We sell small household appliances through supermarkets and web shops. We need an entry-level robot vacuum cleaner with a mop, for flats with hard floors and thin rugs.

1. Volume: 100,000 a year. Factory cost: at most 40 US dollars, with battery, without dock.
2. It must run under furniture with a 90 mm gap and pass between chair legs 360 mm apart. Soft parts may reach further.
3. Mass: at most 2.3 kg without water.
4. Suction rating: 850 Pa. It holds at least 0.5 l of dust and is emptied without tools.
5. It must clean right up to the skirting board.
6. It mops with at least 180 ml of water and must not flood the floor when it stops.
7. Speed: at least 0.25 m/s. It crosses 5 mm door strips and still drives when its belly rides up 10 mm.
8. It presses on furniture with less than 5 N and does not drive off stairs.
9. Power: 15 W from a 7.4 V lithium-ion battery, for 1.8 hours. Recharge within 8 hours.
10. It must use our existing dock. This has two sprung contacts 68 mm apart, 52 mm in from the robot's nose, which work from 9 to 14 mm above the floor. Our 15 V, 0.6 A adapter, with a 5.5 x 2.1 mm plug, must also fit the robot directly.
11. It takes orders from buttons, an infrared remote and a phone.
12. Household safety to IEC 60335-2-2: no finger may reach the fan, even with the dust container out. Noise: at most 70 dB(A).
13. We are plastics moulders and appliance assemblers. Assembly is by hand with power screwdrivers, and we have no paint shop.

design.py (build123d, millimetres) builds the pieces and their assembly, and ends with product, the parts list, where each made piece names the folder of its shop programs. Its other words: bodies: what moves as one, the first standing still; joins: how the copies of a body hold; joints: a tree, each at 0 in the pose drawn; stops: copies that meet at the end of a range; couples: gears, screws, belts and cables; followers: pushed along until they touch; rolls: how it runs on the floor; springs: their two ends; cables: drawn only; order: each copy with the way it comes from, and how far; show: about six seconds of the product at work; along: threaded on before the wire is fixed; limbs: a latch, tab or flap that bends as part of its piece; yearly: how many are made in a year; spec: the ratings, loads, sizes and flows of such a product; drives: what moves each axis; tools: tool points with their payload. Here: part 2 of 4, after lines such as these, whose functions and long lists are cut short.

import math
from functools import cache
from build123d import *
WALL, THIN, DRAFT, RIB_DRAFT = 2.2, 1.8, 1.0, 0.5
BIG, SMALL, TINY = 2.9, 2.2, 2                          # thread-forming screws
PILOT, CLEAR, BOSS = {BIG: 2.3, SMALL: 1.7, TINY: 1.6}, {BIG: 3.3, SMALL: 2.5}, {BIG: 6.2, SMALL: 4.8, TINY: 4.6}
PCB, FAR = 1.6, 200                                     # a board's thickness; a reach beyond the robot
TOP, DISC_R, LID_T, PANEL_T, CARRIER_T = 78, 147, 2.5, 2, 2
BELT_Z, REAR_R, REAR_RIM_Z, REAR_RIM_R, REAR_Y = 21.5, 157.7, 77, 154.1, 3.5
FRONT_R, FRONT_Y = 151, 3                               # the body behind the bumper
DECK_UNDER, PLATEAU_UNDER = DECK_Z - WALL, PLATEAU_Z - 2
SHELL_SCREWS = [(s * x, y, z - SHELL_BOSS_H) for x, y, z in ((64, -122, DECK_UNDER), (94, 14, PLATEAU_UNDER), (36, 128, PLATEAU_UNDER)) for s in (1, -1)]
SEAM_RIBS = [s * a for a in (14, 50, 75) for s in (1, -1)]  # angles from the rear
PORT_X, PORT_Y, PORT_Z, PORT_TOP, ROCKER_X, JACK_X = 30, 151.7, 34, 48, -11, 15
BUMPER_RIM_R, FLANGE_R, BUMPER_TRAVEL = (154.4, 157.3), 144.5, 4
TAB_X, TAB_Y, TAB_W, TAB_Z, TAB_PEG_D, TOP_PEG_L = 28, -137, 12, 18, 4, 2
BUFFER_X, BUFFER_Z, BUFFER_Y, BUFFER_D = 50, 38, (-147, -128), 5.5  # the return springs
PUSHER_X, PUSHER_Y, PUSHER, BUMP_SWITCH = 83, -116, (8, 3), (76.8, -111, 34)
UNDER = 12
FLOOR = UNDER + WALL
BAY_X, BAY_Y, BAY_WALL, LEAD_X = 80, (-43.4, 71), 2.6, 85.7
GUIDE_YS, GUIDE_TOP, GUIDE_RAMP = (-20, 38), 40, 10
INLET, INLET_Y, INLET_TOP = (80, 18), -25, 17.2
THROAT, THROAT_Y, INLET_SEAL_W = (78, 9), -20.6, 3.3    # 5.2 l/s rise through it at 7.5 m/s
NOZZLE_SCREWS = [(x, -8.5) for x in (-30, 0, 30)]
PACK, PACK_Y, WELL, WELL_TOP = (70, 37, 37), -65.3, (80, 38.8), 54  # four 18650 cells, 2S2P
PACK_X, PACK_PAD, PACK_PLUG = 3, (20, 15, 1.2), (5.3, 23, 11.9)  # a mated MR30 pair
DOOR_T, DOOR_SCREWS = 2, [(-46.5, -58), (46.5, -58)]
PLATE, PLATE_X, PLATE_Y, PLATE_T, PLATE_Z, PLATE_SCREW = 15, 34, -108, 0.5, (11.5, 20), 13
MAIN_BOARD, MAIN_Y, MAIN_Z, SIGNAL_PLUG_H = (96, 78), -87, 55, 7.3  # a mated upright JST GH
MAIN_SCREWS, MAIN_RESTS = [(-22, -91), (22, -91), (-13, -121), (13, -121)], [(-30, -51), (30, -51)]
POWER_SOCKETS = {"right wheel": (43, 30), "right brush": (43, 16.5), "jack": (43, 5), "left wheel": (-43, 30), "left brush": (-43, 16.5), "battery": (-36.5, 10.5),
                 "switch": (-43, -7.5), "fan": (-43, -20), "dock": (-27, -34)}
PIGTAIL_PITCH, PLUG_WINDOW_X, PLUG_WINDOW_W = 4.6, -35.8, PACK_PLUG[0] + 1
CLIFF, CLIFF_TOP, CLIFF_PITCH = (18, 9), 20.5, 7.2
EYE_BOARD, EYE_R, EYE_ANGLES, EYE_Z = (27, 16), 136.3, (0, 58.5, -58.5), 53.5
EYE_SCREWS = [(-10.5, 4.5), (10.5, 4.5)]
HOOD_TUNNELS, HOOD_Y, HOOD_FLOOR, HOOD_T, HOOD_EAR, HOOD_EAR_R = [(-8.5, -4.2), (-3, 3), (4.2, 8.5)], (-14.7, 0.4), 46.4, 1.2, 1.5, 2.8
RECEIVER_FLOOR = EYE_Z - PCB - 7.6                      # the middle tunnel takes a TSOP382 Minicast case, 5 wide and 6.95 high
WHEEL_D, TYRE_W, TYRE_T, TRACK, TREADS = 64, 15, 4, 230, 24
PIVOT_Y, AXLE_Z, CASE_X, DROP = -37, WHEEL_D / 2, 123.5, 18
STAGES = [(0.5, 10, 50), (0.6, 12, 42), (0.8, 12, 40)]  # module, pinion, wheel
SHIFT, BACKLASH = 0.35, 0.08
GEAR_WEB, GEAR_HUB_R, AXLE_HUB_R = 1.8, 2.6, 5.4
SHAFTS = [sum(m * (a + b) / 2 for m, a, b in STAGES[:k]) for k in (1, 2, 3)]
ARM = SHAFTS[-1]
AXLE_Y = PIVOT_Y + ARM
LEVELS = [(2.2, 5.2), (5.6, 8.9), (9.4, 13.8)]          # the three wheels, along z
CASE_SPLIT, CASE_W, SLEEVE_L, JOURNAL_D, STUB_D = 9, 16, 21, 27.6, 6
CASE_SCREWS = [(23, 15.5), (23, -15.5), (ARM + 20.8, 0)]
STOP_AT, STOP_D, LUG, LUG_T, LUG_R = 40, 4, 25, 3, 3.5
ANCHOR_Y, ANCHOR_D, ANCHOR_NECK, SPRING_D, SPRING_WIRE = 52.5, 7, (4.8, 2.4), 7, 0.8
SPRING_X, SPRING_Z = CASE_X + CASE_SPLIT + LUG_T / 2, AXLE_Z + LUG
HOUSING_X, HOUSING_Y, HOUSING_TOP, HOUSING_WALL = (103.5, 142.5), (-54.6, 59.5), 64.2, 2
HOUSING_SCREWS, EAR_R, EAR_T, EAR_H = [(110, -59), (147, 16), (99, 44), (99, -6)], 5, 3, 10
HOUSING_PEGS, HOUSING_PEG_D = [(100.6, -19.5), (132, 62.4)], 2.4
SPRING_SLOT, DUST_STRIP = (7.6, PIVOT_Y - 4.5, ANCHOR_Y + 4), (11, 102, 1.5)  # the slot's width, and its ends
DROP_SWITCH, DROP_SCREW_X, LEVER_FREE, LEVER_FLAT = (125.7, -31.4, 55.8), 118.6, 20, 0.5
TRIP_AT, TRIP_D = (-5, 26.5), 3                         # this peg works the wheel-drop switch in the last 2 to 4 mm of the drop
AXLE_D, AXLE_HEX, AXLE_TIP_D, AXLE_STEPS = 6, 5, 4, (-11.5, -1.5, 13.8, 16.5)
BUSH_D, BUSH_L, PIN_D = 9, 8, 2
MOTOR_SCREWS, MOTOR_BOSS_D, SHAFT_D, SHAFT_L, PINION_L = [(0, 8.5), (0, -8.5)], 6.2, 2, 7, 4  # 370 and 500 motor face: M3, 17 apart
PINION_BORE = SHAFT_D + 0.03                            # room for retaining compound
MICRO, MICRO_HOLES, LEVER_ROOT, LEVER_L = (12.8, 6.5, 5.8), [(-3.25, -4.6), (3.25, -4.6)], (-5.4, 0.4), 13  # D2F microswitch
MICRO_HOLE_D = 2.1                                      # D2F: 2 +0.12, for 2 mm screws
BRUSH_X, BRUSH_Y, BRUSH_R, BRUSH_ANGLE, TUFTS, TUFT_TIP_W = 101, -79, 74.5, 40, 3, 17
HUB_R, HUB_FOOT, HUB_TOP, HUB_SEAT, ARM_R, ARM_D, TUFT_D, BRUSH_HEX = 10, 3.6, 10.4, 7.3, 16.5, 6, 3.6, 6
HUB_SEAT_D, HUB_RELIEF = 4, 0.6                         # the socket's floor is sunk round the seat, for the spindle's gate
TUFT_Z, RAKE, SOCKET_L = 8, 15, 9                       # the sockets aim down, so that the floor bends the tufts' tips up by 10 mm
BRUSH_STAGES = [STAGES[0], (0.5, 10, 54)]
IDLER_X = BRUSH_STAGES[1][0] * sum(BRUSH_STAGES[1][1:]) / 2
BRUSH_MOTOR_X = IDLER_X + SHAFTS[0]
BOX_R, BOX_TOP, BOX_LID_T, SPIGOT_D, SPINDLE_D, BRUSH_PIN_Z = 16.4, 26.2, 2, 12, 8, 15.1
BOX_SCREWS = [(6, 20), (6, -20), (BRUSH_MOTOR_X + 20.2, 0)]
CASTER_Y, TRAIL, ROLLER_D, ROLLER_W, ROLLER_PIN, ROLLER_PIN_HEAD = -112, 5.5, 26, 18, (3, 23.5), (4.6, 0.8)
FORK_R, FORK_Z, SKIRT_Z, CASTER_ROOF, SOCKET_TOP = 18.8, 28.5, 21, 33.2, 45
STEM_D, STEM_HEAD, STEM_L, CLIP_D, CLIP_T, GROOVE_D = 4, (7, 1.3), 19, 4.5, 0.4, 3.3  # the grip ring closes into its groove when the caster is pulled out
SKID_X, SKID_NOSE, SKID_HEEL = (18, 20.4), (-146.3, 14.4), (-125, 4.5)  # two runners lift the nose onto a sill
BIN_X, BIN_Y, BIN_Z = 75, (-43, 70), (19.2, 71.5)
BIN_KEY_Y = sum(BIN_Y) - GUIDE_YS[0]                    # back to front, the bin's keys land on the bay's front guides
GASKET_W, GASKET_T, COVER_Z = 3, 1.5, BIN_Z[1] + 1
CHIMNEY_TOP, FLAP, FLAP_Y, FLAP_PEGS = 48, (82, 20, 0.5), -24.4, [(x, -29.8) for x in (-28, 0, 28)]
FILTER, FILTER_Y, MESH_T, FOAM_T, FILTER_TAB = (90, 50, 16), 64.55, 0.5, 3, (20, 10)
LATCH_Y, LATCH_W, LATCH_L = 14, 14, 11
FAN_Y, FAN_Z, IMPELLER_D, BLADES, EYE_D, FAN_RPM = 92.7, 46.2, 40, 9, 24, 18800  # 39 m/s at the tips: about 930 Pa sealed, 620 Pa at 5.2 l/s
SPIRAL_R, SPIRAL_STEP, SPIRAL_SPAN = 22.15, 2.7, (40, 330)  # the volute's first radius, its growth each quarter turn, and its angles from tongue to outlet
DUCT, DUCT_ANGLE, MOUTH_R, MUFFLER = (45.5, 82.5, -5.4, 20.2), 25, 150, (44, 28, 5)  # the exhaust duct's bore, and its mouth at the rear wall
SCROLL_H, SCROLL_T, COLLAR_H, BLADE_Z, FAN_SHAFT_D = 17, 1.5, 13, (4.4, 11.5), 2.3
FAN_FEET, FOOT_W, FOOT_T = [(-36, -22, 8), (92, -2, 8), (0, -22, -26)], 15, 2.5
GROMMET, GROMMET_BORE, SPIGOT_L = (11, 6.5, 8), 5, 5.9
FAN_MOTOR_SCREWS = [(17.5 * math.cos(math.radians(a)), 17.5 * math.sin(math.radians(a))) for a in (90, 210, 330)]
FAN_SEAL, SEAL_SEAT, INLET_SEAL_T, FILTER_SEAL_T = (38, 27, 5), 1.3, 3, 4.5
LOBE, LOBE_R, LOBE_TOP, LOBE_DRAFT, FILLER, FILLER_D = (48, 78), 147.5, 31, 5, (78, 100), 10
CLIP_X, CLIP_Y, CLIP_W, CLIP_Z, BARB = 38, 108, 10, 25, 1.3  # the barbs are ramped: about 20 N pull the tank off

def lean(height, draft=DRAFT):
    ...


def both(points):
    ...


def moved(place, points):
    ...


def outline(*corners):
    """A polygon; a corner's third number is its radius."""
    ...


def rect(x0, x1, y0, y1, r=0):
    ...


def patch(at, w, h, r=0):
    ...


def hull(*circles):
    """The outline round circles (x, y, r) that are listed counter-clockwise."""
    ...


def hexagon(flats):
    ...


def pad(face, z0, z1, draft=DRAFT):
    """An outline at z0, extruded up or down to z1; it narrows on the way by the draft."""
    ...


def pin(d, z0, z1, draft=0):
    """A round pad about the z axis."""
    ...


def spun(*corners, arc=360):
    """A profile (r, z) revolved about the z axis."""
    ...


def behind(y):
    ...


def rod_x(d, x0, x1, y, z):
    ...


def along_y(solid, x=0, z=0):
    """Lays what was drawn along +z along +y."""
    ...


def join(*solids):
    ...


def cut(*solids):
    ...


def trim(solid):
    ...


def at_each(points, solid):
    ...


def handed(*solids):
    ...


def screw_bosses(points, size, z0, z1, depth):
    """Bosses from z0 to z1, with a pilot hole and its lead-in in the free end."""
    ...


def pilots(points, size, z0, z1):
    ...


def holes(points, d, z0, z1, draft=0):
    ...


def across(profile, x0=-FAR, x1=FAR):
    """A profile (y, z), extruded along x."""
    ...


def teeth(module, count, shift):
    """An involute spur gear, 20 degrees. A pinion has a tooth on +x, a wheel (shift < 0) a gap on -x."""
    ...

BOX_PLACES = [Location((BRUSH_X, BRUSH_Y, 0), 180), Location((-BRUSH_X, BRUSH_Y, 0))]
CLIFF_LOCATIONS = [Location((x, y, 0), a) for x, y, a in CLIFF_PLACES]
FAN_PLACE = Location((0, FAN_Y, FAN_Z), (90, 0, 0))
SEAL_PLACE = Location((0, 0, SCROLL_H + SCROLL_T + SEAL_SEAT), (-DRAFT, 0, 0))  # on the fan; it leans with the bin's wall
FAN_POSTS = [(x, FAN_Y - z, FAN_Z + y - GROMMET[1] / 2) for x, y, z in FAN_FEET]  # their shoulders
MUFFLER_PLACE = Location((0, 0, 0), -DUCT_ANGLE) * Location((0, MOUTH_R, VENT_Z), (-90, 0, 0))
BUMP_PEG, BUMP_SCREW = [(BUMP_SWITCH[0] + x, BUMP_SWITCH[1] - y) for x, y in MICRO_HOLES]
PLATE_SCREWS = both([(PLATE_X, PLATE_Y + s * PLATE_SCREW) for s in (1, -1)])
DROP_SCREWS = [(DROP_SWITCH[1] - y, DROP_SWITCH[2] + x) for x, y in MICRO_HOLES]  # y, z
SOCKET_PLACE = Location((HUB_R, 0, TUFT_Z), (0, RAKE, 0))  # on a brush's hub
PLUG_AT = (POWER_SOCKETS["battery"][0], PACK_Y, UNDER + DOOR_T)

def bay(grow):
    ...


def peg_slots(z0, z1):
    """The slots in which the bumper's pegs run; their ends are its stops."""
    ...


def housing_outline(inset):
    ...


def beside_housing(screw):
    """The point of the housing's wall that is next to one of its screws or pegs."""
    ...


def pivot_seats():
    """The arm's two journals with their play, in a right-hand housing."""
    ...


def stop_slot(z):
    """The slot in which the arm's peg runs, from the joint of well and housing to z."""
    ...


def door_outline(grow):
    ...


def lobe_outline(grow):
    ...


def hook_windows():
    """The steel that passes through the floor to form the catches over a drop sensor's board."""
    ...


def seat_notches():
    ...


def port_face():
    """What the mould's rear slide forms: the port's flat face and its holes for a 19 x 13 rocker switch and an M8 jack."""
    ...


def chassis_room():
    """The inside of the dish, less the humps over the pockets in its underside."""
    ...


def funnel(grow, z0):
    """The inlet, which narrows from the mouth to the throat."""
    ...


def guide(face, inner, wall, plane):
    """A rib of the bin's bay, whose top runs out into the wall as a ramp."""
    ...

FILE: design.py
def make_chassis():
    well_in = (-WELL[0] / 2, WELL[0] / 2, PACK_Y - WELL[1] / 2, PACK_Y + WELL[1] / 2)
    x0, x1 = HOUSING_X
    with BuildPart() as chassis:
        # The dish
        join(Rot(0, 0, -90) * spun((0, UNDER), (REAR_R - 5.7, UNDER), (REAR_R - 0.1, 17), (REAR_R, BELT_Z), (0, BELT_Z)))
        trim(behind(REAR_Y))
        join(Pos(0, FRONT_Y) * Rot(0, 0, 90) * spun((0, UNDER), (FRONT_R - 2.3, UNDER), (FRONT_R - 0.1, 14.7), (FRONT_R, BELT_Z), (0, BELT_Z)))
        cut(chassis_room())
        # Bin bay with its guides and inlet, the notch for the fan's seal, and combs for the leads
        join(pad(bay(BAY_WALL), FLOOR, DECK_UNDER - 0.2, RIB_DRAFT) - pad(bay(lean(DECK_UNDER - FLOOR, RIB_DRAFT)), DECK_UNDER, FLOOR, RIB_DRAFT))
        cut(pad(patch((0, BAY_Y[1]), FAN_SEAL[0] + 5, 10), DECK_UNDER, FAN_Z - FAN_SEAL[0] / 2 - 1))
        side, front, rise = BIN_X - 0.1, BIN_Y[0] + 0.9, lean(GUIDE_TOP - FLOOR)
        join(*handed(*(guide(rect(side, BAY_X + 1.6, y - 1.2, y + 1.2), side + rise, BAY_X + 0.3, Plane.XZ) for y in GUIDE_YS)))
        join(*handed(guide(rect(48.8, 51.2, BAY_Y[0] - 1.6, front), front - rise, BAY_Y[0] - 0.4, Plane.YZ)))
        for y in (30, 55):
            join(*handed(pad(rect(BAY_X + 1, LEAD_X + 4.3, y - 1.1, y + 1.1), FLOOR, 63, RIB_DRAFT) - pad(patch((LEAD_X, y), 3.4, 6), 63, 51.5)))
        join(funnel(INLET_SEAL_W + 0.2, UNDER), *at_each(both([(55, 55)]), pin(4, FLOOR, BIN_Z[0], DRAFT)))
        cut(funnel(0, UNDER))
        join(*at_each(NOZZLE_SCREWS, pin(BOSS[SMALL], FLOOR, BIN_Z[0], DRAFT)), *at_each(DOOR_SCREWS, pin(BOSS[SMALL], FLOOR, FLOOR + 7, DRAFT)))
        pilots(NOZZLE_SCREWS, SMALL, UNDER, BIN_Z[0] - 1.2)
        # Battery well, with the window that the main board's lead and its plug pass; the shorter rib stands over the plug
        join(pad(patch((0, PACK_Y), WELL[0] + 2 * WALL, WELL[1] + 2 * WALL, 3.2), FLOOR, WELL_TOP))
        cut(pad(rect(*well_in, 1.5), UNDER + DOOR_T, WELL_TOP - WALL), pad(door_outline(0.2), UNDER, UNDER + DOOR_T, 0))
        x, y = POWER_SOCKETS["battery"]
        cut(pad(patch((PLUG_WINDOW_X, MAIN_Y + y), PLUG_WINDOW_W, 2 * PIGTAIL_PITCH + 4.4), WELL_TOP - WALL, WELL_TOP, 0))
        for s, foot in ((1, FLOOR + 4), (-1, PLUG_AT[2] + PACK_PLUG[2] + 0.3)):
            join(pad(rect(PACK_X + s * (PACK[0] / 2 + 0.2), s * (WELL[0] / 2 + 0.6), PACK_Y + 1, PACK_Y + 2.8), WELL_TOP - 1, foot, RIB_DRAFT))
        pilots(DOOR_SCREWS, SMALL, UNDER + DOOR_T, FLOOR + 5.8)
        # Caster well and socket, and the runners ahead of it
        join(*at_each([(0, CASTER_Y)], pin(2 * (FORK_R + 1 + WALL), FLOOR, CASTER_ROOF + WALL, DRAFT)), Pos(0, CASTER_Y) * pin(STEM_D + 4.6, CASTER_ROOF, SOCKET_TOP, RIB_DRAFT))
        cut(*at_each([(0, CASTER_Y)], pin(2 * (FORK_R + 1), UNDER, CASTER_ROOF, DRAFT)))
        bore = STEM_D / 2 + 0.1
        cut(Pos(0, CASTER_Y) * spun((0, CASTER_ROOF), (bore + 0.4, CASTER_ROOF), (bore, CASTER_ROOF + 1), (bore, SOCKET_TOP), (0, SOCKET_TOP)))
        (nose, high), (heel, low) = SKID_NOSE, SKID_HEEL
        runner = across(outline((nose, high), (heel, low, 4), (heel + 3, low, 1), (heel + 4.4, FLOOR - 0.3), (nose + 2, FLOOR - 0.3)))
        join(*handed(runner & pad(rect(*SKID_X, -FAR, 0), high, 0)))
        # Wheel wells: openings, saddles, stop slots, spring posts
        opening = pad(housing_outline(HOUSING_WALL), AXLE_Z, UNDER, RIB_DRAFT) - [pad(rect(x0, CASE_X - 0.7, -FAR, AXLE_Y - 36), UNDER, FLOOR, 0),
                  pad(rect(x0, x1, -FAR, PIVOT_Y - 3), UNDER, FLOOR, 0), pad(rect(x0, x1, AXLE_Y + 32.5, FAR), UNDER, FLOOR, 0)]
        join(*handed(pad(housing_outline(-lean(AXLE_Z - FLOOR, RIB_DRAFT)), FLOOR, AXLE_Z, RIB_DRAFT)))
        join(*handed(*(pad(hull((*p, 1), (*beside_housing(p), 1)), FLOOR, AXLE_Z - 1, RIB_DRAFT) for p in HOUSING_SCREWS + HOUSING_PEGS)))
        r = HOUSING_PEG_D / 2
        join(*at_each(both(HOUSING_PEGS), spun((0, FLOOR), (r + 0.9, FLOOR), (r + 0.7, AXLE_Z), (r, AXLE_Z), (r, AXLE_Z + 2.2), (r - 0.5, AXLE_Z + 3), (0, AXLE_Z + 3))))
        cut(*handed(opening))
        cut(*handed(*pivot_seats(), stop_slot(AXLE_Z - STOP_AT * math.sin(math.radians(DROP)) - STOP_D / 2)))
        anchors = both([(SPRING_X, ANCHOR_Y)])
        neck, groove = ANCHOR_NECK
        join(*at_each(anchors, pin(ANCHOR_D + 2 * lean(SPRING_Z - FLOOR, RIB_DRAFT), FLOOR, SPRING_Z - groove / 2, RIB_DRAFT)), *at_each(anchors, pin(neck, SPRING_Z - groove, SPRING_Z + groove / 2)))
        join(*handed(pad(rect(SPRING_X - 3, SPRING_X + 3, ANCHOR_Y + 2, HOUSING_Y[1] - 1), FLOOR, AXLE_Z - 0.5, RIB_DRAFT)))
        pilots(anchors, SMALL, SPRING_Z + groove / 2, SPRING_Z - 10)
        holes(anchors, ANCHOR_D - 2.6, UNDER, SPRING_Z - 12, RIB_DRAFT)
        screw_bosses(both(HOUSING_SCREWS), BIG, FLOOR, AXLE_Z, 16)
        # Brush gearboxes
        screw_bosses([p for place in BOX_PLACES for p in moved(place, BOX_SCREWS)], BIG, FLOOR, BOX_TOP - 2, 10)
        holes(both([(BRUSH_X, BRUSH_Y)]), SPIGOT_D + 0.3, UNDER, FLOOR)
        # Drop sensors: a window and two catches each
        x, catch = CLIFF[0] / 2 + 0.15, CLIFF_TOP + PCB + 0.1
        hook = Plane.XZ * pad(outline((x, FLOOR), (x + 1.15, FLOOR), (x + 1, catch + 2), (x + 0.05, catch + 2), (x - 0.6, catch + 0.5), (x - 0.6, catch), (x, catch)), -2.5, 2.5, 0)
        join(*(place * h for place in CLIFF_LOCATIONS for h in handed(hook)))
        cut(*(place * w for place in CLIFF_LOCATIONS for w in [pad(patch((0, 0), CLIFF[0] - 1.8, CLIFF[1] - 1.8), UNDER, FLOOR, 0), *hook_windows()]))
        # Charging plates
        cut(*(pad(patch(p, PLATE + 0.4, PLATE + 0.4), UNDER, FLOOR, 0) for p in both([(PLATE_X, PLATE_Y)])))
        screw_bosses(PLATE_SCREWS, SMALL, FLOOR, PLATE_Z[1] - PLATE_T, 6.5)
        # Bumper: room for the strip's outer screw seats, slots for its pegs, spring cradles, switch pedestals
        cut(*seat_notches())
        cut(*handed(pad(rect(TAB_X - TAB_W / 2 - 0.8, TAB_X + TAB_W / 2 + 0.8, -FAR, TAB_Y + BUMPER_TRAVEL + 4.8, 1), UNDER, TAB_Z + 0.3)))
        cut(*peg_slots(TAB_Z, BELT_Z))
        top, half, back = BUFFER_Z + 4, BUFFER_D / 2 + 0.5, BUFFER_Y[1]
        cradle = pad(rect(BUFFER_X - half - 2, BUFFER_X + half + 2, back - 7, back + 2, 0.6), FLOOR, top, RIB_DRAFT) - pad(rect(BUFFER_X - half, BUFFER_X + half, back - 9, back + 0.06), top, FLOOR, RIB_DRAFT)
        join(*handed(cradle, pad(rect(BUFFER_X - 0.9, BUFFER_X + 0.9, back - 6, back + 1), FLOOR, BUFFER_Z - BUFFER_D / 2 - 0.1, RIB_DRAFT)))
        seat = BUMP_SWITCH[2] - MICRO[2] / 2
        screw_bosses(both([BUMP_SCREW]), TINY, FLOOR, seat, 12)
        r = MICRO_HOLE_D / 2 - 0.1
        join(*at_each(both([BUMP_PEG]), spun((0, FLOOR), (2.1, FLOOR), (1.8, seat), (r, seat), (r, seat + 2.5), (r - 0.35, seat + 3), (0, seat + 3))))
        # Main board: two bosses ahead of the battery well, two on the caster well, and two rests
        join(*at_each(MAIN_RESTS, pin(3, WELL_TOP, MAIN_Z, DRAFT)), *at_each(MAIN_SCREWS[:2], pin(BOSS[SMALL] + 2.2, FLOOR, MAIN_Z, DRAFT)))
        join(*(pad(rect(x - 1.1, x + 1.1, y, well_in[2] - 0.5), FLOOR, WELL_TOP - 1, RIB_DRAFT) for x, y in MAIN_SCREWS[:2]))
        pilots(MAIN_SCREWS[:2], SMALL, MAIN_Z, MAIN_Z - 7)
        holes(MAIN_SCREWS[:2], 3.8, UNDER, MAIN_Z - 9, RIB_DRAFT)
        screw_bosses(MAIN_SCREWS[2:], SMALL, CASTER_ROOF + WALL, MAIN_Z, 7)
        holes(MAIN_SCREWS[2:], 2.8, CASTER_ROOF, MAIN_Z - 9, RIB_DRAFT)
        # Tubes for the upper shell's screws, with a socket for each of its bosses, and ribs that line up the rear seam
        join(*(Pos(x, y) * pin(10.8, FLOOR, z + 2, RIB_DRAFT) for x, y, z in SHELL_SCREWS))
        r = BOSS[BIG] / 2 + 0.1
        cut(*(Pos(x, y) * spun((0, z), (r, z), (r + 0.03, z + 1.2), (r + 0.7, z + 2), (0, z + 2)) for x, y, z in SHELL_SCREWS))
        r = REAR_R - WALL - 0.1
        rib = across(outline((r - 4.5, FLOOR), (r - 3, FLOOR), (r + 0.8, 18), (r + 0.8, BELT_Z), (r, BELT_Z), (r - 0.05, BELT_Z + 2), (r - 1, BELT_Z + 4), (r - 4.2, BELT_Z + 4)))
        join(*(Rot(0, 0, a) * (rib & pad(rect(-0.8, 0.8, 0, FAR), FLOOR, TOP, RIB_DRAFT)) for a in SEAM_RIBS))
        cut(*(Pos(x, y) * spun((0, UNDER), (3.6, UNDER), (3.6 - lean(z - UNDER, RIB_DRAFT), z - WALL), (CLEAR[BIG] / 2, z - WALL), (CLEAR[BIG] / 2, z), (0, z)) for x, y, z in SHELL_SCREWS))
        # Fan posts, tank pockets and catches, and the port's wall
        join(*handed(pad(lobe_outline(0.3 + WALL), FLOOR, LOBE_TOP + 2.2 + WALL, LOBE_DRAFT), pad(patch((CLIP_X, CLIP_Y + 2.2), CLIP_W + 2, 2), FLOOR, CLIP_Z - 0.1, RIB_DRAFT)))
        for x, y, z in FAN_POSTS:
            join(Pos(x, y) * pin(7.4 + 2 * lean(z - FLOOR - 7), FLOOR, z, DRAFT), Pos(x, y) * pin(GROMMET_BORE, z, z + SPIGOT_L, DRAFT))
            pilots([(x, y)], SMALL, z + SPIGOT_L, z + SPIGOT_L - 12)
        cut(*handed(pad(lobe_outline(0.3), UNDER, LOBE_TOP + 2.2, LOBE_DRAFT), pad(rect(CLIP_X - CLIP_W / 2 - 0.5, CLIP_X + CLIP_W / 2 + 0.5, CLIP_Y - 2, CLIP_Y + 1.1), UNDER, FLOOR, 0)))
        join(Plane.YZ * pad(outline((PORT_Y - WALL - 0.1, FLOOR), (PORT_Y, FLOOR), (PORT_Y, PORT_TOP), (PORT_Y - WALL + 0.3, PORT_TOP)), -PORT_X, PORT_X, 0))
        join(*handed(pad(rect(PORT_X - 2.6, PORT_X - 0.6, PORT_Y - 9, PORT_Y - 1), FLOOR, PORT_Z + 8, RIB_DRAFT)))
        cut(*port_face()[1:])
    return chassis.part


def make_battery_door():
    with BuildPart() as door:
        join(pad(door_outline(0), UNDER, UNDER + DOOR_T, 0))
        holes(DOOR_SCREWS, CLEAR[SMALL], UNDER, UNDER + DOOR_T)
    return door.part


def make_battery():
    with BuildPart() as battery:
        join(Plane.YZ * pad(patch((0, PACK[2] / 2), PACK[1], PACK[2], 9), -PACK[0] / 2, PACK[0] / 2, 0))
    return battery.part


def make_battery_plug():
    with BuildPart() as plug:
        join(pad(patch((0, 0), *PACK_PLUG[:2], 1), 0, PACK_PLUG[2], 0))
    return plug.part


def make_battery_pad():
    with BuildPart() as cushion:
        join(pad(patch((0, 0), *PACK_PAD[:2], 2), 0, PACK_PAD[2], 0))
    return cushion.part


PLATE_FLANGE = PLATE_SCREW + 3.5


def make_charging_plate():
    """A hat section: the pad, two legs and two screwed flanges; its lead is soldered to the front one."""
    (low, high), half, t = PLATE_Z, PLATE / 2, PLATE_T
    side = [(half, low, 2 * t), (half, high - t, t), (PLATE_FLANGE, high - t), (PLATE_FLANGE, high), (half - t, high, 2 * t), (half - t, low + t, t)]
    other = [(-c[0], *c[1:]) for c in reversed(side)]
    with BuildPart() as plate:
        join(Plane.YZ * pad(outline(*side, *other), -half, half, 0))
        holes([(0, PLATE_SCREW), (0, -PLATE_SCREW)], CLEAR[SMALL], low, high)
    return plate.part


NOZZLE_BACK = NOZZLE_SCREWS[0][1] + 6.5


def nozzle_recess():
    """The room in which the scraper's flange is clamped."""
    return pad(rect(-38.3, 38.3, INLET_Y, NOZZLE_BACK - 1.8), UNDER, UNDER - 1.2, 0)


def make_nozzle():
    back, under = NOZZLE_BACK, UNDER - 3
    with BuildPart() as nozzle:
        join(pad(outline((-52, INLET_Y - 9, 2), (-46.5, INLET_Y - 9, 1), (-46.5, INLET_Y - 1, 2), (-41.2, INLET_Y + 11.4, 3), (41.2, INLET_Y + 11.4, 3), (46.5, INLET_Y - 1, 2),
                         (46.5, INLET_Y - 9, 1), (52, INLET_Y - 9, 2), (52, back - 10, 6), (44, back, 6), (-44, back, 6), (-52, back - 10, 6)), UNDER, under, 3))
        cut(nozzle_recess())
        join(*at_each(NOZZLE_SCREWS, pin(4.4, UNDER - 1.2, UNDER)))
        holes(NOZZLE_SCREWS, CLEAR[SMALL], under, UNDER)
    return nozzle.part


def make_scraper():
    y = INLET_Y + INLET[1] / 2
    with BuildPart() as scraper:
        front = [(44.3, INLET_Y - 1), (39.8, y + 0.2, 2)]
        rear = [(40.9, y + 2.1, 3), (46, INLET_Y - 0.3)]
        join(pad(outline(*front, *((-c[0], *c[1:]) for c in (*front[::-1], *rear[::-1])), *rear), UNDER, 0.6, 2))
        join(pad(rect(-38, 38, y + 1, NOZZLE_SCREWS[0][1] + 4.4), UNDER, UNDER - 1.4, 0))
        holes(NOZZLE_SCREWS, 4.6, UNDER, UNDER - 1.4)
    return scraper.part


def make_drop_sensor_holder():
    with BuildPart() as holder:
        join(pad(patch((0, 0), *CLIFF, 0.6), CLIFF_TOP, FLOOR), pad(patch((0, 0), CLIFF[0] - 2.1, CLIFF[1] - 2.1, 0.5), FLOOR, UNDER + 0.2))
        lips = [patch((0, s * (CLIFF[1] / 2 + 0.6)), 5, 1.1) for s in (1, -1)]
        join(pad(patch((0, 0), 5, CLIFF[1] + 2.3), CLIFF_TOP, FLOOR, 9), *(pad(lip, CLIFF_TOP, CLIFF_TOP + 1.4) for lip in lips))
        cut(*handed(pad(patch((CLIFF[0] / 2, 0), 1.2, 5.4), CLIFF_TOP, FLOOR, 0)))
        cut(*handed(pad(patch((CLIFF_PITCH / 2, -0.15), 6, 4.7, 1), CLIFF_TOP, UNDER)), pad(rect(-7, 7, 1.5, 3.4), CLIFF_TOP, CLIFF_TOP - 2, 0))
    return holder.part


def hood_tunnels():
    """One each for the emitter, the dock receiver and the detector."""
    return [pad(rect(x0, x1, HOOD_Y[0] - 2, HOOD_Y[1]), EYE_Z - PCB, floor) for (x0, x1), floor in zip(HOOD_TUNNELS, (HOOD_FLOOR, RECEIVER_FLOOR, HOOD_FLOOR))]


def make_eye_hood():
    """It keeps the emitter's light, and what the window throws back, off the detector."""
    top, (x, y) = EYE_Z - PCB, EYE_SCREWS[1]
    with BuildPart() as hood:
        for (_, side), floor in zip(HOOD_TUNNELS[1:], (RECEIVER_FLOOR, HOOD_FLOOR)):
            join(pad(rect(-side - HOOD_T, side + HOOD_T, HOOD_Y[0], HOOD_Y[1] + HOOD_T), top, floor - HOOD_T))
        join(*handed(pad(rect(x - 4.9, x + HOOD_EAR_R, HOOD_Y[1] - 0.5, y + HOOD_EAR_R, 1), top, top - HOOD_EAR, 0)))
        cut(*hood_tunnels())
        holes(EYE_SCREWS, CLEAR[SMALL], top, top - HOOD_EAR)
    return hood.part


# ---------------------------------------------------------------- wheel module

def housing_form(inset):
    """The housing's outside, or with an inset its inside: a low roof over the motor, a hump over the tyre, a tall box over the gears and spring."""
    with BuildPart() as form:
        join(pad(rect(0, FAR, -FAR, FAR), AXLE_Z, 50 - inset, 0), pad(rect(CASE_X - 5.5 + inset, FAR, -FAR, FAR), AXLE_Z, HOUSING_TOP - inset))
        join(rod_x(WHEEL_D + 7.2 - 2 * inset, 0, CASE_X + 2.5 - inset, AXLE_Y, AXLE_Z))
        trim(pad(housing_outline(inset), AXLE_Z, TOP, RIB_DRAFT))
    return form.part


def housing_notches():
    return [*pivot_seats(), stop_slot(AXLE_Z + STOP_D / 2)]


SOCKET_X = DROP_SWITCH[0] - MICRO[2] / 2 - 0.08


def switch_screw_holes():
    """The seats and pilot holes of the two screws that pin the wheel-drop switch."""
    r = PILOT[TINY] / 2
    return [Plane((0, *p), x_dir=(0, 0, 1), z_dir=(1, 0, 0)) * spun((0, 0), (2.2, 0), (2.2, DROP_SCREW_X), (r, DROP_SCREW_X), (r - 0.05, SOCKET_X + 0.2), (0, SOCKET_X + 0.2)) for p in DROP_SCREWS]


def make_right_wheel_housing():
    (x, y, z), roof = DROP_SWITCH, HOUSING_TOP - HOUSING_WALL
    slot, slot_front, slot_rear = SPRING_SLOT
    with BuildPart() as housing:
        join(housing_form(0))
        # Walled ears for four screws, and flat ones for the chassis's two pegs
        join(*(pad(hull((*p, EAR_R), (*beside_housing(p), EAR_R)), AXLE_Z, AXLE_Z + EAR_H) for p in HOUSING_SCREWS))
        join(*(pad(hull((*p, 2.7), (*beside_housing(p), 2.7)), AXLE_Z, AXLE_Z + WALL, 0) for p in HOUSING_PEGS))
        cut(housing_form(HOUSING_WALL))
        cut(*housing_notches())
        holes(HOUSING_SCREWS, 6.6, AXLE_Z + EAR_H, AXLE_Z + EAR_T, DRAFT)
        holes(HOUSING_SCREWS, CLEAR[BIG], AXLE_Z, AXLE_Z + EAR_T)
        holes(HOUSING_PEGS, HOUSING_PEG_D + 0.1, AXLE_Z, AXLE_Z + WALL)
        # The slot through which the spring is hooked, and a rib over the stop, on which a loaded deck comes to rest
        cut(pad(rect(SPRING_X - slot / 2, SPRING_X + slot / 2, slot_front, slot_rear, 2), roof, HOUSING_TOP, 0))
        join(pad(patch((HOUSING_X[1] - 1.6, PIVOT_Y + STOP_AT - 8), 1.8, 16), HOUSING_TOP, DECK_UNDER - 0.2))
        # Socket for the wheel-drop switch, open to the front and to the top
        back = y + MICRO[1] + 4.4
        join(pad(rect(DROP_SCREW_X + 0.6, SPRING_X - slot / 2, y + 0.2, back + 1.6), roof, z - 5.5, RIB_DRAFT))
        cut(*switch_screw_holes(), pad(rect(SOCKET_X, 2 * x - SOCKET_X, y - 6.5, back), HOUSING_TOP, z - 6, -RIB_DRAFT))
    return housing.part


def make_left_wheel_housing():
    with BuildPart() as housing:
        join(make_right_wheel_housing().mirror(Plane.YZ))
    return housing.part


def make_dust_strip():
    with BuildPart() as strip:
        join(pad(patch((0, 0), *DUST_STRIP[:2], 2), 0, DUST_STRIP[2], 0))
    return strip.part


def case_outline(inset):
    (_, v), r = MOTOR_SCREWS[0], 5.4 - inset
    return hull((0, -v, r), (SHAFTS[0], 0, 16 - inset), (ARM, 0, 19 - inset), (SHAFTS[0], 0, 16 - inset), (0, v, r))


def motor_seat(z0, z1):
    """Holes for a motor's pilot, with a lead-in at z0, and for its two screws, about the origin."""
    r = MOTOR_BOSS_D / 2 + 0.05
    return [spun((0, z0), (r + 0.3, z0), (r, z0 + math.copysign(0.3, z1 - z0)), (r, z1), (0, z1)), *at_each(MOTOR_SCREWS, pin(3.2, z0, z1))]


def make_gear_case():
    first, second = [(u, 0) for u in SHAFTS[:2]]
    with BuildPart() as case:
        join(pad(case_outline(0), 0, CASE_SPLIT), pin(JOURNAL_D + 2, 0, THIN), *at_each(CASE_SCREWS, pin(7.4, 0, THIN)))
        cut(pad(case_outline(THIN), CASE_SPLIT, THIN))
        shoulder = HOUSING_X[0] + HOUSING_WALL + 0.4 - CASE_X
        join(spun((12.3, 0), (JOURNAL_D / 2 + 1, 0), (JOURNAL_D / 2 + 0.7, shoulder), (JOURNAL_D / 2, shoulder), (JOURNAL_D / 2, 0.7 - SLEEVE_L), (JOURNAL_D / 2 - 0.3, -SLEEVE_L), (12.6, -SLEEVE_L)))
        cut(*motor_seat(0, THIN))
        join(*at_each(CASE_SCREWS, pin(BOSS[SMALL] + 0.4, THIN, CASE_SPLIT, DRAFT)))
        pilots(CASE_SCREWS, SMALL, CASE_SPLIT, 1.2)
        join(Pos(*first) * pin(4.8, -0.9, LEVELS[0][0] - 0.1), Pos(*second) * pin(5, THIN, LEVELS[1][0] - 0.1, DRAFT), Pos(ARM, 0) * pin(BUSH_D + 4, THIN, LEVELS[2][0] - 0.2, DRAFT))
        holes([first], PIN_D + 0.04, 0, CASE_SPLIT)
        holes([second], PIN_D + 0.04, 2, CASE_SPLIT)
        cut(Pos(ARM, 0) * spun((0, 0), (AXLE_D / 2 + 0.3, 0), (AXLE_D / 2 + 0.3, 1.2), (BUSH_D / 2 + 0.02, 1.2), (BUSH_D / 2 + 0.15, 8.8), (BUSH_D / 2 + 0.4, 9.2), (0, 9.2)))
        join(*(Location((ARM, 0, 0), 60 * k) * pad(rect(BUSH_D / 2 - 0.08, BUSH_D / 2 + 1, -0.5, 0.5), 1.2, 8.4, 0) for k in range(6)))  # crush ribs for the bush
    return case.part


def make_right_gear_cover():
    first, second = [(u, 0) for u in SHAFTS[:2]]
    roof, wall_z = CASE_W - THIN, HOUSING_X[1] - HOUSING_WALL - CASE_X
    with BuildPart() as cover:
        join(pad(case_outline(lean(CASE_SPLIT)), CASE_SPLIT, CASE_W), pad(hull((0, LUG, LUG_R), (*TRIP_AT, TRIP_D / 2 + 0.7), (2, 10, 6)), CASE_SPLIT, CASE_SPLIT + LUG_T, 0))
        cut(pad(case_outline(THIN), CASE_SPLIT, roof))
        join(*at_each(CASE_SCREWS, pin(7, CASE_SPLIT, CASE_W, DRAFT)))
        holes(CASE_SCREWS, 4.7, CASE_W, CASE_SPLIT + 2, DRAFT)
        holes([*CASE_SCREWS, (0, LUG)], CLEAR[SMALL], CASE_SPLIT, CASE_W)
        join(Pos(*first) * pin(5, roof, LEVELS[2][0] - 0.1, DRAFT), Pos(*second) * pin(4.8, LEVELS[2][1] + 0.2, wall_z - 0.2), Pos(ARM, 0) * pin(AXLE_TIP_D + 4, LEVELS[2][1] + 0.2, wall_z - 0.3))
        holes([first], PIN_D + 0.04, CASE_SPLIT, 14.05)
        holes([second], PIN_D + 0.04, CASE_SPLIT, 16.05)
        holes([(ARM, 0)], AXLE_TIP_D + 0.15, CASE_SPLIT, wall_z)
        join(spun((0, CASE_W), (4.6, CASE_W), (4.6, wall_z - 0.2), (STUB_D / 2, wall_z - 0.2), (STUB_D / 2, wall_z + 1.8), (STUB_D / 2 - 0.3, wall_z + 2.1), (0, wall_z + 2.1)))
        join(Pos(STOP_AT, 0) * pin(STOP_D, CASE_W, wall_z + 2.1), Pos(*TRIP_AT) * pin(TRIP_D + 2 * lean(CASE_SPLIT - 4, RIB_DRAFT), CASE_SPLIT, 0.4, RIB_DRAFT))
        holes([(0, 0)], STUB_D - 3, roof, wall_z + 0.6, DRAFT)
    return cover.part


def make_left_gear_cover():
    with BuildPart() as cover:
        join(make_right_gear_cover().mirror(Plane.XZ))
    return cover.part


def gear_wheel(stage, z0, z1, hub_r):
    """A wheel with a rim, a hub and a web between them."""
    module, _, count = stage
    inside = module * (count / 2 - 1.25 - SHIFT) - 1.4
    join(pad(teeth(module, count, -SHIFT), z0, z1, 0))
    cut(spun((hub_r, z0), (inside, z0), (inside - 0.2, z1 - GEAR_WEB), (hub_r + 0.2, z1 - GEAR_WEB)))


def compound_gear(wheel_stage, pinion_stage, face, length):
    with BuildPart() as gear:
        gear_wheel(wheel_stage, 0, face, GEAR_HUB_R)
        join(pad(teeth(*pinion_stage[:2], SHIFT), face, length, 0))
        holes([(0, 0)], PIN_D + 0.12, 0, length)
    return gear.part


def make_first_gear():
    return compound_gear(STAGES[0], STAGES[1], LEVELS[0][1] - LEVELS[0][0], LEVELS[2][0] - 0.2 - LEVELS[0][0])


def make_second_gear():
    return compound_gear(STAGES[1], STAGES[2], LEVELS[1][1] - LEVELS[1][0], LEVELS[2][1] + 0.1 - LEVELS[1][0])


def make_axle_gear():
    face = LEVELS[2][1] - LEVELS[2][0]
    with BuildPart() as gear:
        gear_wheel(STAGES[2], 0, face, AXLE_HUB_R)
        holes([(0, 0)], AXLE_D - 0.06, 0, face)
    return gear.part


def make_pinion():
    with BuildPart() as pinion:
        join(pad(teeth(*STAGES[0][:2], SHIFT), 0, PINION_L, 0))
        holes([(0, 0)], PINION_BORE, 0, PINION_L)
    return pinion.part


AXLE_TAP = (3, 6.5, 2.5, 9)  # thread, its depth, the drill, its depth


def make_axle():
    end, neck, shoulder, tip = AXLE_STEPS
    thread, thread_depth, drill, drill_depth = AXLE_TAP
    with BuildPart() as axle:
        join(spun((0, neck), (AXLE_D / 2, neck), (AXLE_D / 2, shoulder - 0.3), (AXLE_D / 2 - 0.3, shoulder), (AXLE_TIP_D / 2, shoulder), (AXLE_TIP_D / 2, tip - 0.3), (AXLE_TIP_D / 2 - 0.3, tip), (0, tip)))
        join(pad(hexagon(AXLE_HEX), end, neck, 0))
        cut(spun((0, end), (thread / 2, end), (thread / 2, end + thread_depth), (drill / 2, end + thread_depth), (drill / 2, end + drill_depth), (0, end + drill_depth + 0.75)))
    return axle.part


WHEEL_MID, RIM_R, RIDGE = TRACK / 2 - CASE_X, WHEEL_D / 2 - TYRE_T, 0.6


def rim(r):
    """The rim's outline, with the ridge that keeps the tyre on."""
    return [(r - 0.1, -TYRE_W / 2), (r, -2), (r + RIDGE, 0), (r, 2), (r - 0.1, TYRE_W / 2)]


def make_wheel():
    half, seat = TYRE_W / 2, AXLE_STEPS[0] - WHEEL_MID
    with BuildPart() as wheel:
        join(spun((0, -half), *rim(RIM_R), (0, half)))
        dish = spun((5.3, half), (RIM_R - 1.9, half), (RIM_R - 2.1, seat), (5.5, seat))
        cut(dish - [Rot(0, 0, 60 * k) * pad(rect(0, FAR, -0.7, 0.7), seat, half - 2, RIB_DRAFT) for k in range(6)])
        cut(spun((0, -half), (RIM_R - 1.9, -half), (RIM_R - 2, seat - THIN), (0, seat - THIN)))
        cut(pad(hexagon(AXLE_HEX + 0.25), half, seat, RIB_DRAFT), spun((0, half), (3.4, half), (2.4, half - 1), (0, half - 1)))
        holes([(0, 0)], 3.3, -half, seat)
    return wheel.part


def make_tyre():
    """Moulded over the wheel."""
    half, r = TYRE_W / 2, WHEEL_D / 2
    with BuildPart() as tyre:
        join(spun(*rim(RIM_R), (r - 0.1, half, 1), (r, 0), (r - 0.1, -half, 1)))
        cut(*(Rot(0, 0, (k + 0.25 * s) * 360 / TREADS) * pad(rect(r - 1.5, r + 1, -1.3, 1.3), s * half, s * 0.6) for k in range(TREADS) for s in (1, -1)))
    return tyre.part


# ---------------------------------------------------------------- side brushes

def box_outline(inset):
    return hull((0, 0, BOX_R - inset), (BRUSH_MOTOR_X, 0, BOX_R - inset))


def box_ears(z0, z1):
    return [pad(hull((*p, 3.4), (min(p[0], BRUSH_MOTOR_X + 14), p[1] * 0.7, 4)), z0, z1, 0) for p in BOX_SCREWS]


BRUSH_LEVELS = [(17, 21), (21.6, 24.6)]  # the brush gear, and the idler's wheel
SPIGOT_Z, FELT_T = UNDER - 0.5, 1


def make_brush_case():
    floor = FLOOR + THIN
    with BuildPart() as case:
        join(pad(box_outline(0), BOX_TOP, FLOOR), *box_ears(BOX_TOP - 2, BOX_TOP))
        cut(pad(box_outline(1.6), BOX_TOP, floor))
        join(pin(SPIGOT_D, BRUSH_LEVELS[0][0] - 0.1, SPIGOT_Z, DRAFT), Pos(IDLER_X, 0) * pin(5, floor, BRUSH_LEVELS[0][0] - 0.5))
        holes([(0, 0)], SPINDLE_D + 0.3, BRUSH_LEVELS[0][0], SPIGOT_Z, DRAFT)
        holes([(IDLER_X, 0)], PIN_D + 0.04, BRUSH_PIN_Z, BOX_TOP)
        holes(BOX_SCREWS, CLEAR[BIG], BOX_TOP - 2, BOX_TOP)
    return case.part

def make_brush_case_lid():
    top = BOX_TOP + BOX_LID_T
    with BuildPart() as lid:
        join(pad(box_outline(0), BOX_TOP, top, 0), *box_ears(BOX_TOP, top), pin(7.6, top, top + 2.2, DRAFT))
        join(pad(box_outline(1.75), BOX_TOP, BOX_TOP - 1, 5) - pad(box_outline(2.85), BOX_TOP, BOX_TOP - 1, 0))
        join(Pos(IDLER_X, 0) * pin(4.6, BOX_TOP, BRUSH_LEVELS[1][1] + 0.1))
        holes([(0, 0)], 4.2, BOX_TOP, top + 0.8)
        holes([(IDLER_X, 0)], PIN_D + 0.04, BRUSH_LEVELS[1][1], BRUSH_PIN_Z + 12.05)
        cut(*(Pos(BRUSH_MOTOR_X, 0) * s for s in motor_seat(top, BOX_TOP)))
        holes(BOX_SCREWS, CLEAR[BIG], BOX_TOP, top)
    return lid.part


def make_brush_idler():
    return compound_gear(*BRUSH_STAGES, BRUSH_LEVELS[1][1] - BRUSH_LEVELS[1][0], BRUSH_LEVELS[1][1] - BRUSH_LEVELS[0][0] + 0.4)


def make_brush_gear():
    low, high = BRUSH_LEVELS[0]
    with BuildPart() as gear:
        gear_wheel(BRUSH_STAGES[1], low, high, SPIGOT_D / 2 - 0.6)
        join(spun((0, HUB_TOP), (SPINDLE_D / 2 - 0.1, HUB_TOP), (SPINDLE_D / 2, low), (2.8, high), (2.7, BOX_TOP - 0.2), (2, BOX_TOP - 0.2), (2, BOX_TOP + 2.1), (1.7, BOX_TOP + 2.4), (0, BOX_TOP + 2.4)))
        join(pad(hexagon(BRUSH_HEX), HUB_TOP, HUB_SEAT, RIB_DRAFT))
        pilots([(0, 0)], SMALL, HUB_SEAT, HUB_SEAT + 8.5)
        holes([(0, 0)], 2, BOX_TOP + 2.4, HUB_SEAT + 10.5, RIB_DRAFT)
    return gear.part


def raked(d, start, end):
    """A round along each of the hub's sockets."""
    return [Rot(0, 0, k * 360 / TUFTS) * SOCKET_PLACE * rod_x(d, start, end, 0, 0) for k in range(TUFTS)]


def socket_z(r):
    return TUFT_Z - lean(r - HUB_R, RAKE)


def make_brush_hub():
    """Its underside is a cone, which rides over edges."""
    ends = spun((0, 0), (ARM_R - 0.3, 0), (ARM_R, socket_z(ARM_R)), (ARM_R - 0.3, HUB_TOP + 0.6), (0, HUB_TOP + 0.6))
    with BuildPart() as hub:
        join(spun((0, HUB_FOOT), (5, HUB_FOOT), (HUB_R - 0.1, HUB_FOOT + 2.4, 1.5), (HUB_R, TUFT_Z), (HUB_R - 0.1, HUB_TOP), (0, HUB_TOP)))
        join(*(arm & ends for arm in raked(ARM_D, -2.2, SOCKET_L)))
        cut(spun((5.2, HUB_TOP + 1), (8.1, HUB_TOP + 1), (7.9, HUB_FOOT + 3.2), (5.4, HUB_FOOT + 2)), pad(hexagon(BRUSH_HEX + 0.15), HUB_TOP, HUB_SEAT - HUB_RELIEF, RIB_DRAFT), *raked(TUFT_D, 0, SOCKET_L))
        join(pin(HUB_SEAT_D, HUB_SEAT - HUB_RELIEF, HUB_SEAT, DRAFT))
        holes([(0, 0)], CLEAR[SMALL], HUB_FOOT, HUB_SEAT)
        holes([(0, 0)], 4.6, HUB_FOOT, HUB_SEAT - THIN, DRAFT)
    return hub.part


def ring(outer, inner, t):
    with BuildPart() as part:
        Cylinder(outer / 2, t, align=(Align.CENTER, Align.CENTER, Align.MIN))
        Hole(inner / 2)
    return part.part


FELT = (14.4, SPINDLE_D + 0.2, FELT_T)


def make_felt_washer():
    return ring(*FELT)


# ---------------------------------------------------------------- caster

CHEEK_X, CHEEK_T, ROLLER_PIN_HOLE = ROLLER_W / 2 + 0.4, 2.3, ROLLER_PIN[0] - 0.05


def roller_pin_holes():
    return handed(rod_x(ROLLER_PIN_HOLE, CHEEK_X - 0.1, FORK_R + 2, TRAIL, ROLLER_D / 2))


def make_caster_fork():
    with BuildPart() as fork:
        join(spun((0, FORK_Z), (FORK_R - 1.8, FORK_Z, 1), (FORK_R - 1.6, SKIRT_Z), (FORK_R, SKIRT_Z), (FORK_R - 0.2, FORK_Z + 2, 2.5), (4, FORK_Z + 2), (3.9, CASTER_ROOF), (0, CASTER_ROOF)))
        cheek = pad(rect(CHEEK_X - 0.05, CHEEK_X + CHEEK_T, -4, TRAIL + 5), FORK_Z, 5, RIB_DRAFT) & Plane.YZ * pad(hull((TRAIL, ROLLER_D / 2, 4.2), (3, FORK_Z, 9)), 0, FORK_R, 0)
        join(*handed(cheek))
        cut(*roller_pin_holes())
        holes([(0, 0)], STEM_D - 0.05, FORK_Z, CASTER_ROOF)
    return fork.part


def make_caster_roller():
    half, r, bore = ROLLER_W / 2, ROLLER_D / 2, ROLLER_PIN[0] / 2 + 0.08
    with BuildPart() as roller:
        with BuildSketch(Plane.XZ):
            with BuildLine():
                ThreePointArc((r - 2, -half), (r, 0), (r - 2, half))
                Polyline((r - 2, half), (bore + lean(half), half), (bore, 0), (bore + lean(half), -half), (r - 2, -half))
            make_face()
        revolve(axis=Axis.Z)
        cut(*(spun((bore + 1.7, s * half), (r - 3.5, s * half), (r - 3.7, s), (bore + 1.9, s)) for s in (1, -1)))
    return roller.part


def make_roller_pin():
    """Knurled under its head."""
    (d, length), (head, high) = ROLLER_PIN, ROLLER_PIN_HEAD
    with BuildPart() as roller_pin:
        join(spun((0, -high), (head / 2, -high, 0.3), (head / 2, 0), (d / 2, 0), (d / 2, length - 0.4), (d / 2 - 0.4, length), (0, length)))
    return roller_pin.part


STEM_GROOVE, GROOVE_W = SOCKET_TOP - FORK_Z + 0.1, CLIP_T + 0.1


def make_caster_stem():
    (head, high), r = STEM_HEAD, STEM_D / 2
    with BuildPart() as stem:
        join(spun((0, -high), (head / 2, -high, 0.4), (head / 2, 0), (r, 0), (r, STEM_GROOVE), (GROOVE_D / 2, STEM_GROOVE), (GROOVE_D / 2, STEM_GROOVE + GROOVE_W),
                  (r, STEM_GROOVE + GROOVE_W), (r, STEM_L - 0.4), (r - 0.4, STEM_L), (0, STEM_L)))
    return stem.part


# ---------------------------------------------------------------- bin and fan

def bin_outline(inset):
    return rect(-BIN_X + inset, BIN_X - inset, BIN_Y[0] + inset, BIN_Y[1] - inset, 10 - inset)


def bin_grille():
    r = FAN_SEAL[1] / 2 - 0.5
    with BuildPart() as grille:
        join(pin(2 * r, BIN_Y[1] - 4, BIN_Y[1] + 6))
        cut(*(pad(patch((x, 0), 1.6, 3 * r), 0, FAR, 0) for x in (-5, 5)))
    return [along_y(s, 0, FAN_Z) for s in grille.solids()]


def make_dust_bin():
    low, high = BIN_Z
    floor, half = low + THIN, FILTER[0] / 2 + 0.2
    with BuildPart() as dust_bin:
        join(pad(bin_outline(0), high, low))
        chamfer(dust_bin.edges().group_by(Axis.Z)[0], 1.3)  # leads it past the fan's seal
        cut(pad(bin_outline(THIN), high, floor))
        # The chimney, whose top carries the flap
        join(pad(patch((0, THROAT_Y), THROAT[0] + 2 * THIN, THROAT[1] + 2 * THIN, 4 + THIN), floor, CHIMNEY_TOP))
        join(*at_each(FLAP_PEGS, pin(4.4, floor, CHIMNEY_TOP, RIB_DRAFT)), *(pad(rect(x - 0.9, x + 0.9, y, THROAT_Y), floor, CHIMNEY_TOP, RIB_DRAFT) for x, y in FLAP_PEGS))
        cut(pad(patch((0, THROAT_Y), *THROAT, 4), low, CHIMNEY_TOP))
        join(*at_each(FLAP_PEGS, spun((0, CHIMNEY_TOP), (1.65, CHIMNEY_TOP), (1.65, CHIMNEY_TOP + 0.6), (1.85, CHIMNEY_TOP + 0.8), (1.85, CHIMNEY_TOP + 1.4), (1.1, CHIMNEY_TOP + 3), (0, CHIMNEY_TOP + 3))))
        # Guides for the filter, with a lead-in
        front = FILTER_Y - FILTER[2] - lean(FILTER[1] / 2) - 0.06
        lead_in = across(outline((front + 1, high - 13.5), (front + 1, high), (front - 1.1, high)))
        join(*handed(pad(rect(half - 0.1, half + 2, front - 3, BIN_Y[1] - 1.4), floor, high - 0.6, RIB_DRAFT), pad(rect(half - 3.5, half + 1.5, front - 3.1, front), floor, high - 0.6, RIB_DRAFT) - lead_in))
        # Ribs that centre the cover's lip, two ribs for each latch, and the keys
        inset = GASKET_W - 0.05 + lean(high - 1 - floor, RIB_DRAFT)
        ribs = [rect(55, 57.2, BIN_Y[0] + 1, BIN_Y[0] + inset), rect(55, 57.2, BIN_Y[1] - inset, BIN_Y[1] - 1), rect(BIN_X - inset, BIN_X - 1, LATCH_Y - 1.1, LATCH_Y + 1.1)]
        join(*handed(*(pad(rib, floor, high - 1, RIB_DRAFT) for rib in ribs)))
        join(*handed(*(pad(patch((BIN_X + 0.25, LATCH_Y + y), 2.5, 2), high, high - LATCH_L, RIB_DRAFT) for y in (-3, 3))))
        join(*handed(pad(rect(BIN_X - 1.7, BAY_X - 0.8, BIN_KEY_Y - 1.1, BIN_KEY_Y + 1.1), high, low + 3, RIB_DRAFT)))
        cut(*bin_grille())
    return dust_bin.part


def latch_windows():
    return handed(pad(rect(BIN_X + 0.3, BIN_X + 1.6, LATCH_Y - LATCH_W / 2 + 2, LATCH_Y + LATCH_W / 2 - 2), COVER_Z + THIN, BIN_Z[1] - LATCH_L - 0.05, 0))


def make_bin_cover():
    low, top, x = COVER_Z, COVER_Z + THIN, BIN_X + 1.6
    with BuildPart() as cover:
        join(pad(bin_outline(-0.2), low, top, 0), pad(patch((0, LATCH_Y), 2 * x + 2.8, LATCH_W), low, top, 0))
        join(pad(bin_outline(GASKET_W + 0.05), low, low - 5) - [pad(bin_outline(GASKET_W + 1.6), low, low - 6, -DRAFT), pad(rect(-FILTER[0] / 2 - 3, FILTER[0] / 2 + 3, 0, FAR), low, low - 6, -DRAFT)])
        join(*handed(pad(patch((25, FILTER_Y - FILTER[2] / 2), 1.4, 12), low, BIN_Z[0] + THIN + FILTER[1] + 0.2)))  # keep the filter down
        wells = both([(16, LATCH_Y)])
        join(*(pad(patch(p, 27.6, 39.6, 9.8), low, low - 12, 3) for p in wells))
        cut(*(pad(patch(p, 24, 36, 8), top, low - 12 + THIN, 3) for p in wells))
        barb = BIN_Z[1] - LATCH_L - 0.05
        latch = outline((x, low), (x + 1.3, low), (x + 1.1, barb - 3), (x + 0.1, barb - 3), (x - 0.9, barb - 0.6), (x - 0.9, barb), (x, barb))
        join(*handed(Plane.XZ * pad(latch, -LATCH_Y - LATCH_W / 2 + 2, -LATCH_Y + LATCH_W / 2 - 2, 0)))
        cut(*latch_windows())
    return cover.part


def make_cover_gasket():
    with BuildPart() as gasket:
        join(pad(bin_outline(-0.2), 0, GASKET_T, 0))
        cut(pad(bin_outline(GASKET_W), 0, GASKET_T, 0))
    return gasket.part


FLAP_HOLE, FLAP_ROOT, FLAP_OPEN = 3.1, -2.6, 50


def make_flap():
    with BuildPart() as flap:
        join(pad(patch((0, 0), FLAP[0], FLAP[1], 3), 0, FLAP[2], 0))
        holes([(x, y - FLAP_Y) for x, y in FLAP_PEGS], FLAP_HOLE, 0, FLAP[2])
    return flap.part


def make_filter_frame():
    w, h, depth = FILTER
    with BuildPart() as frame:
        join(pad(patch((0, 0), w, h, 1), 0, depth, RIB_DRAFT))
        cut(pad(patch((0, 0), w - 3.2, h - 3.2), 0, depth - 1.5, RIB_DRAFT))
        cut(*(pad(patch((20.5 * i, 22 * j), 18.5, 20, 1.5), depth - 1.5, depth, 0) for i in (-1.5, -0.5, 0.5, 1.5) for j in (-0.5, 0.5)))
        ramp = outline((h / 2 - 11, depth), (h / 2 - 1.5, depth), (h / 2 - 1.6, depth + 1.15), (h / 2 - 6.7, depth + 1.15))
        join(*handed(across(ramp, w / 2 - 3, w / 2 - 0.6)))  # meet the drafted guides
        join(pad(patch((0, h / 2 - 2.2), FILTER_TAB[0], 1.6), depth, depth + FILTER_TAB[1], RIB_DRAFT))  # pull tab
    return frame.part


MEDIA, PLEAT_T = (FILTER[0] - 3.5, FILTER[1] - 3.5), FILTER[2] - 1.5 - MESH_T - FOAM_T


def filter_sheet(t):
    with BuildPart() as sheet:
        join(pad(patch((0, 0), *MEDIA, 1), 0, t, 0))
    return sheet.part


def make_filter_mesh():
    return filter_sheet(MESH_T)


def make_filter_foam():
    return filter_sheet(FOAM_T)


def make_pleated_filter():
    w, h, depth = FILTER[0] - 3.3, FILTER[1] - 3.3, PLEAT_T
    with BuildPart() as pleats:
        join(pad(patch((0, 0), w, h), 0, depth, 0))
        cut(*(Plane.XZ * pad(outline((x - 1.6, z), (x + 1.6, z), (x, z + (depth - 1.2) * (-1 if z else 1))), 1.5 - h / 2, h / 2 - 1.5, 0)
              for k in range(41) for x, z in [(2 * k - 40, depth * (k % 2))]))
    return pleats.part


def make_filter_seal():
    with BuildPart() as seal:
        join(pad(patch((0, 0), FILTER[0] - 1, FILTER[1] - 0.4, 1), 0, FILTER_SEAL_T, 0))
        cut(pad(patch((0, 0), FILTER[0] - 10, FILTER[1] - 9.4, 2), 0, FILTER_SEAL_T, 0))
    return seal.part


def make_inlet_seal():
    with BuildPart() as seal:
        join(pad(patch((0, 0), *(v + 2 * INLET_SEAL_W for v in THROAT), 4 + INLET_SEAL_W), 0, INLET_SEAL_T, 0))
        cut(pad(patch((0, 0), *THROAT, 4), 0, INLET_SEAL_T, 0))
    return seal.part


def make_fan_seal():
    return ring(*FAN_SEAL)


def make_muffler_foam():
    with BuildPart() as foam:
        join(pad(patch((0, 0), *MUFFLER[:2], 3), 0, MUFFLER[2], 0))
    return foam.part


def volute(grow):
    """The scroll's passage: a spiral of quarter circles, which grows from the tongue and opens into one outlet on +x."""
    half, (tongue, outlet), (_, x1, y0, y1) = SPIRAL_STEP / 2, SPIRAL_SPAN, DUCT
    centres, angles = [(-half, half), (-half, -half), (half, -half), (half, half)], [tongue, 90, 180, 270, outlet]
    with BuildSketch() as sketch:
        with BuildLine():
            arcs = [CenterArc(centre, SPIRAL_R + k * SPIRAL_STEP, angles[k], angles[k + 1] - angles[k]) for k, centre in enumerate(centres)]
            start, end = arcs[0] @ 0, arcs[-1] @ 1
            FilletPolyline(end, (end.X + lean(y0 - end.Y, 360 - outlet), y0), (x1, y0), (x1, y1), (start.X + y1 - start.Y, y1), start, radius=3)
        make_face()
        fillet(sketch.vertices().sort_by_distance(start)[0], 2.2)
        if grow:
            offset(amount=grow)
    return sketch.face()


def duct_form(grow, z0):
    """The exhaust duct from z0 rearward, cut off parallel to the rear wall."""
    x0, x1, y0, y1 = DUCT
    return pad(rect(x0 - grow, x1 + grow, y0 - grow, y1 + grow, 3 + grow), z0, -60) - FAN_PLACE.inverse() * MUFFLER_PLACE * pin(FAR, 0, FAR)


def duct_bore():
    return duct_form(-0.4, SCROLL_T)


def make_scroll():
    with BuildPart() as scroll:
        join(pad(volute(SCROLL_T + 0.15), 0, SCROLL_H), duct_form(SCROLL_T - 0.3, 0))
        for x, y, z in FAN_FEET:
            plate = rect(min(x, 0) - FOOT_W / 2, max(x, 0) + FOOT_W / 2, y - FOOT_T / 2 - 0.05, y + FOOT_T / 2 + 0.05)
            way = math.copysign(1, z)
            slot = hull((x, z, GROMMET[2] / 2), (x, z + way * 9, GROMMET[2] / 2 + 0.2))
            join(pad(plate, 0, z + way * 5.5, RIB_DRAFT) - Plane.XZ * pad(slot, -y - 3, -y + 3, 0))
        cut(pad(volute(0), SCROLL_H, SCROLL_T), duct_bore())
        join(pin(29.6, 0, -COLLAR_H, DRAFT), *(pad(hull((x, y, 2.6), (0.7 * x, 0.7 * y, 2.6)), 0, -COLLAR_H) for x, y in FAN_MOTOR_SCREWS))
        pilots(FAN_MOTOR_SCREWS, SMALL, -COLLAR_H, -1)
        holes([(0, 0)], 26, -COLLAR_H, SCROLL_T, DRAFT)
    return scroll.part


def make_scroll_cover():
    top, eye = SCROLL_H + SCROLL_T, EYE_D / 2
    with BuildPart() as cover:
        join(pad(volute(SCROLL_T - 0.15), SCROLL_H, top, 0), pin(FAN_SEAL[0] + 0.6, top, top + 2 * SEAL_SEAT, 5) - SEAL_PLACE * pin(FAR, 0, FAR))
        join(pad(volute(-0.1), SCROLL_H, SCROLL_H - 1.2, 5) - pad(volute(-1.3), SCROLL_H, SCROLL_H - 2, 0))
        cut(spun((0, SCROLL_H), (eye - 0.3, SCROLL_H), (eye - 0.3, top - 0.5), (eye + 1.5, top + SEAL_SEAT + 0.5), (0, top + SEAL_SEAT + 0.5)))
        join(*handed(pad(patch((eye / 3, 0), 1.6, EYE_D), SCROLL_H, top + 0.5)))  # keep fingers out while the bin is away
    return cover.part


def shroud_tongue(play):
    """The ring under the shroud, which centres it in notches of the blades."""
    z, r = BLADE_Z[1], (IMPELLER_D + EYE_D) / 4
    return spun((r - 0.7 - play, z), (r + 0.7 + play, z), (r + 0.6 + play, z - 0.6), (r - 0.6 - play, z - 0.6))
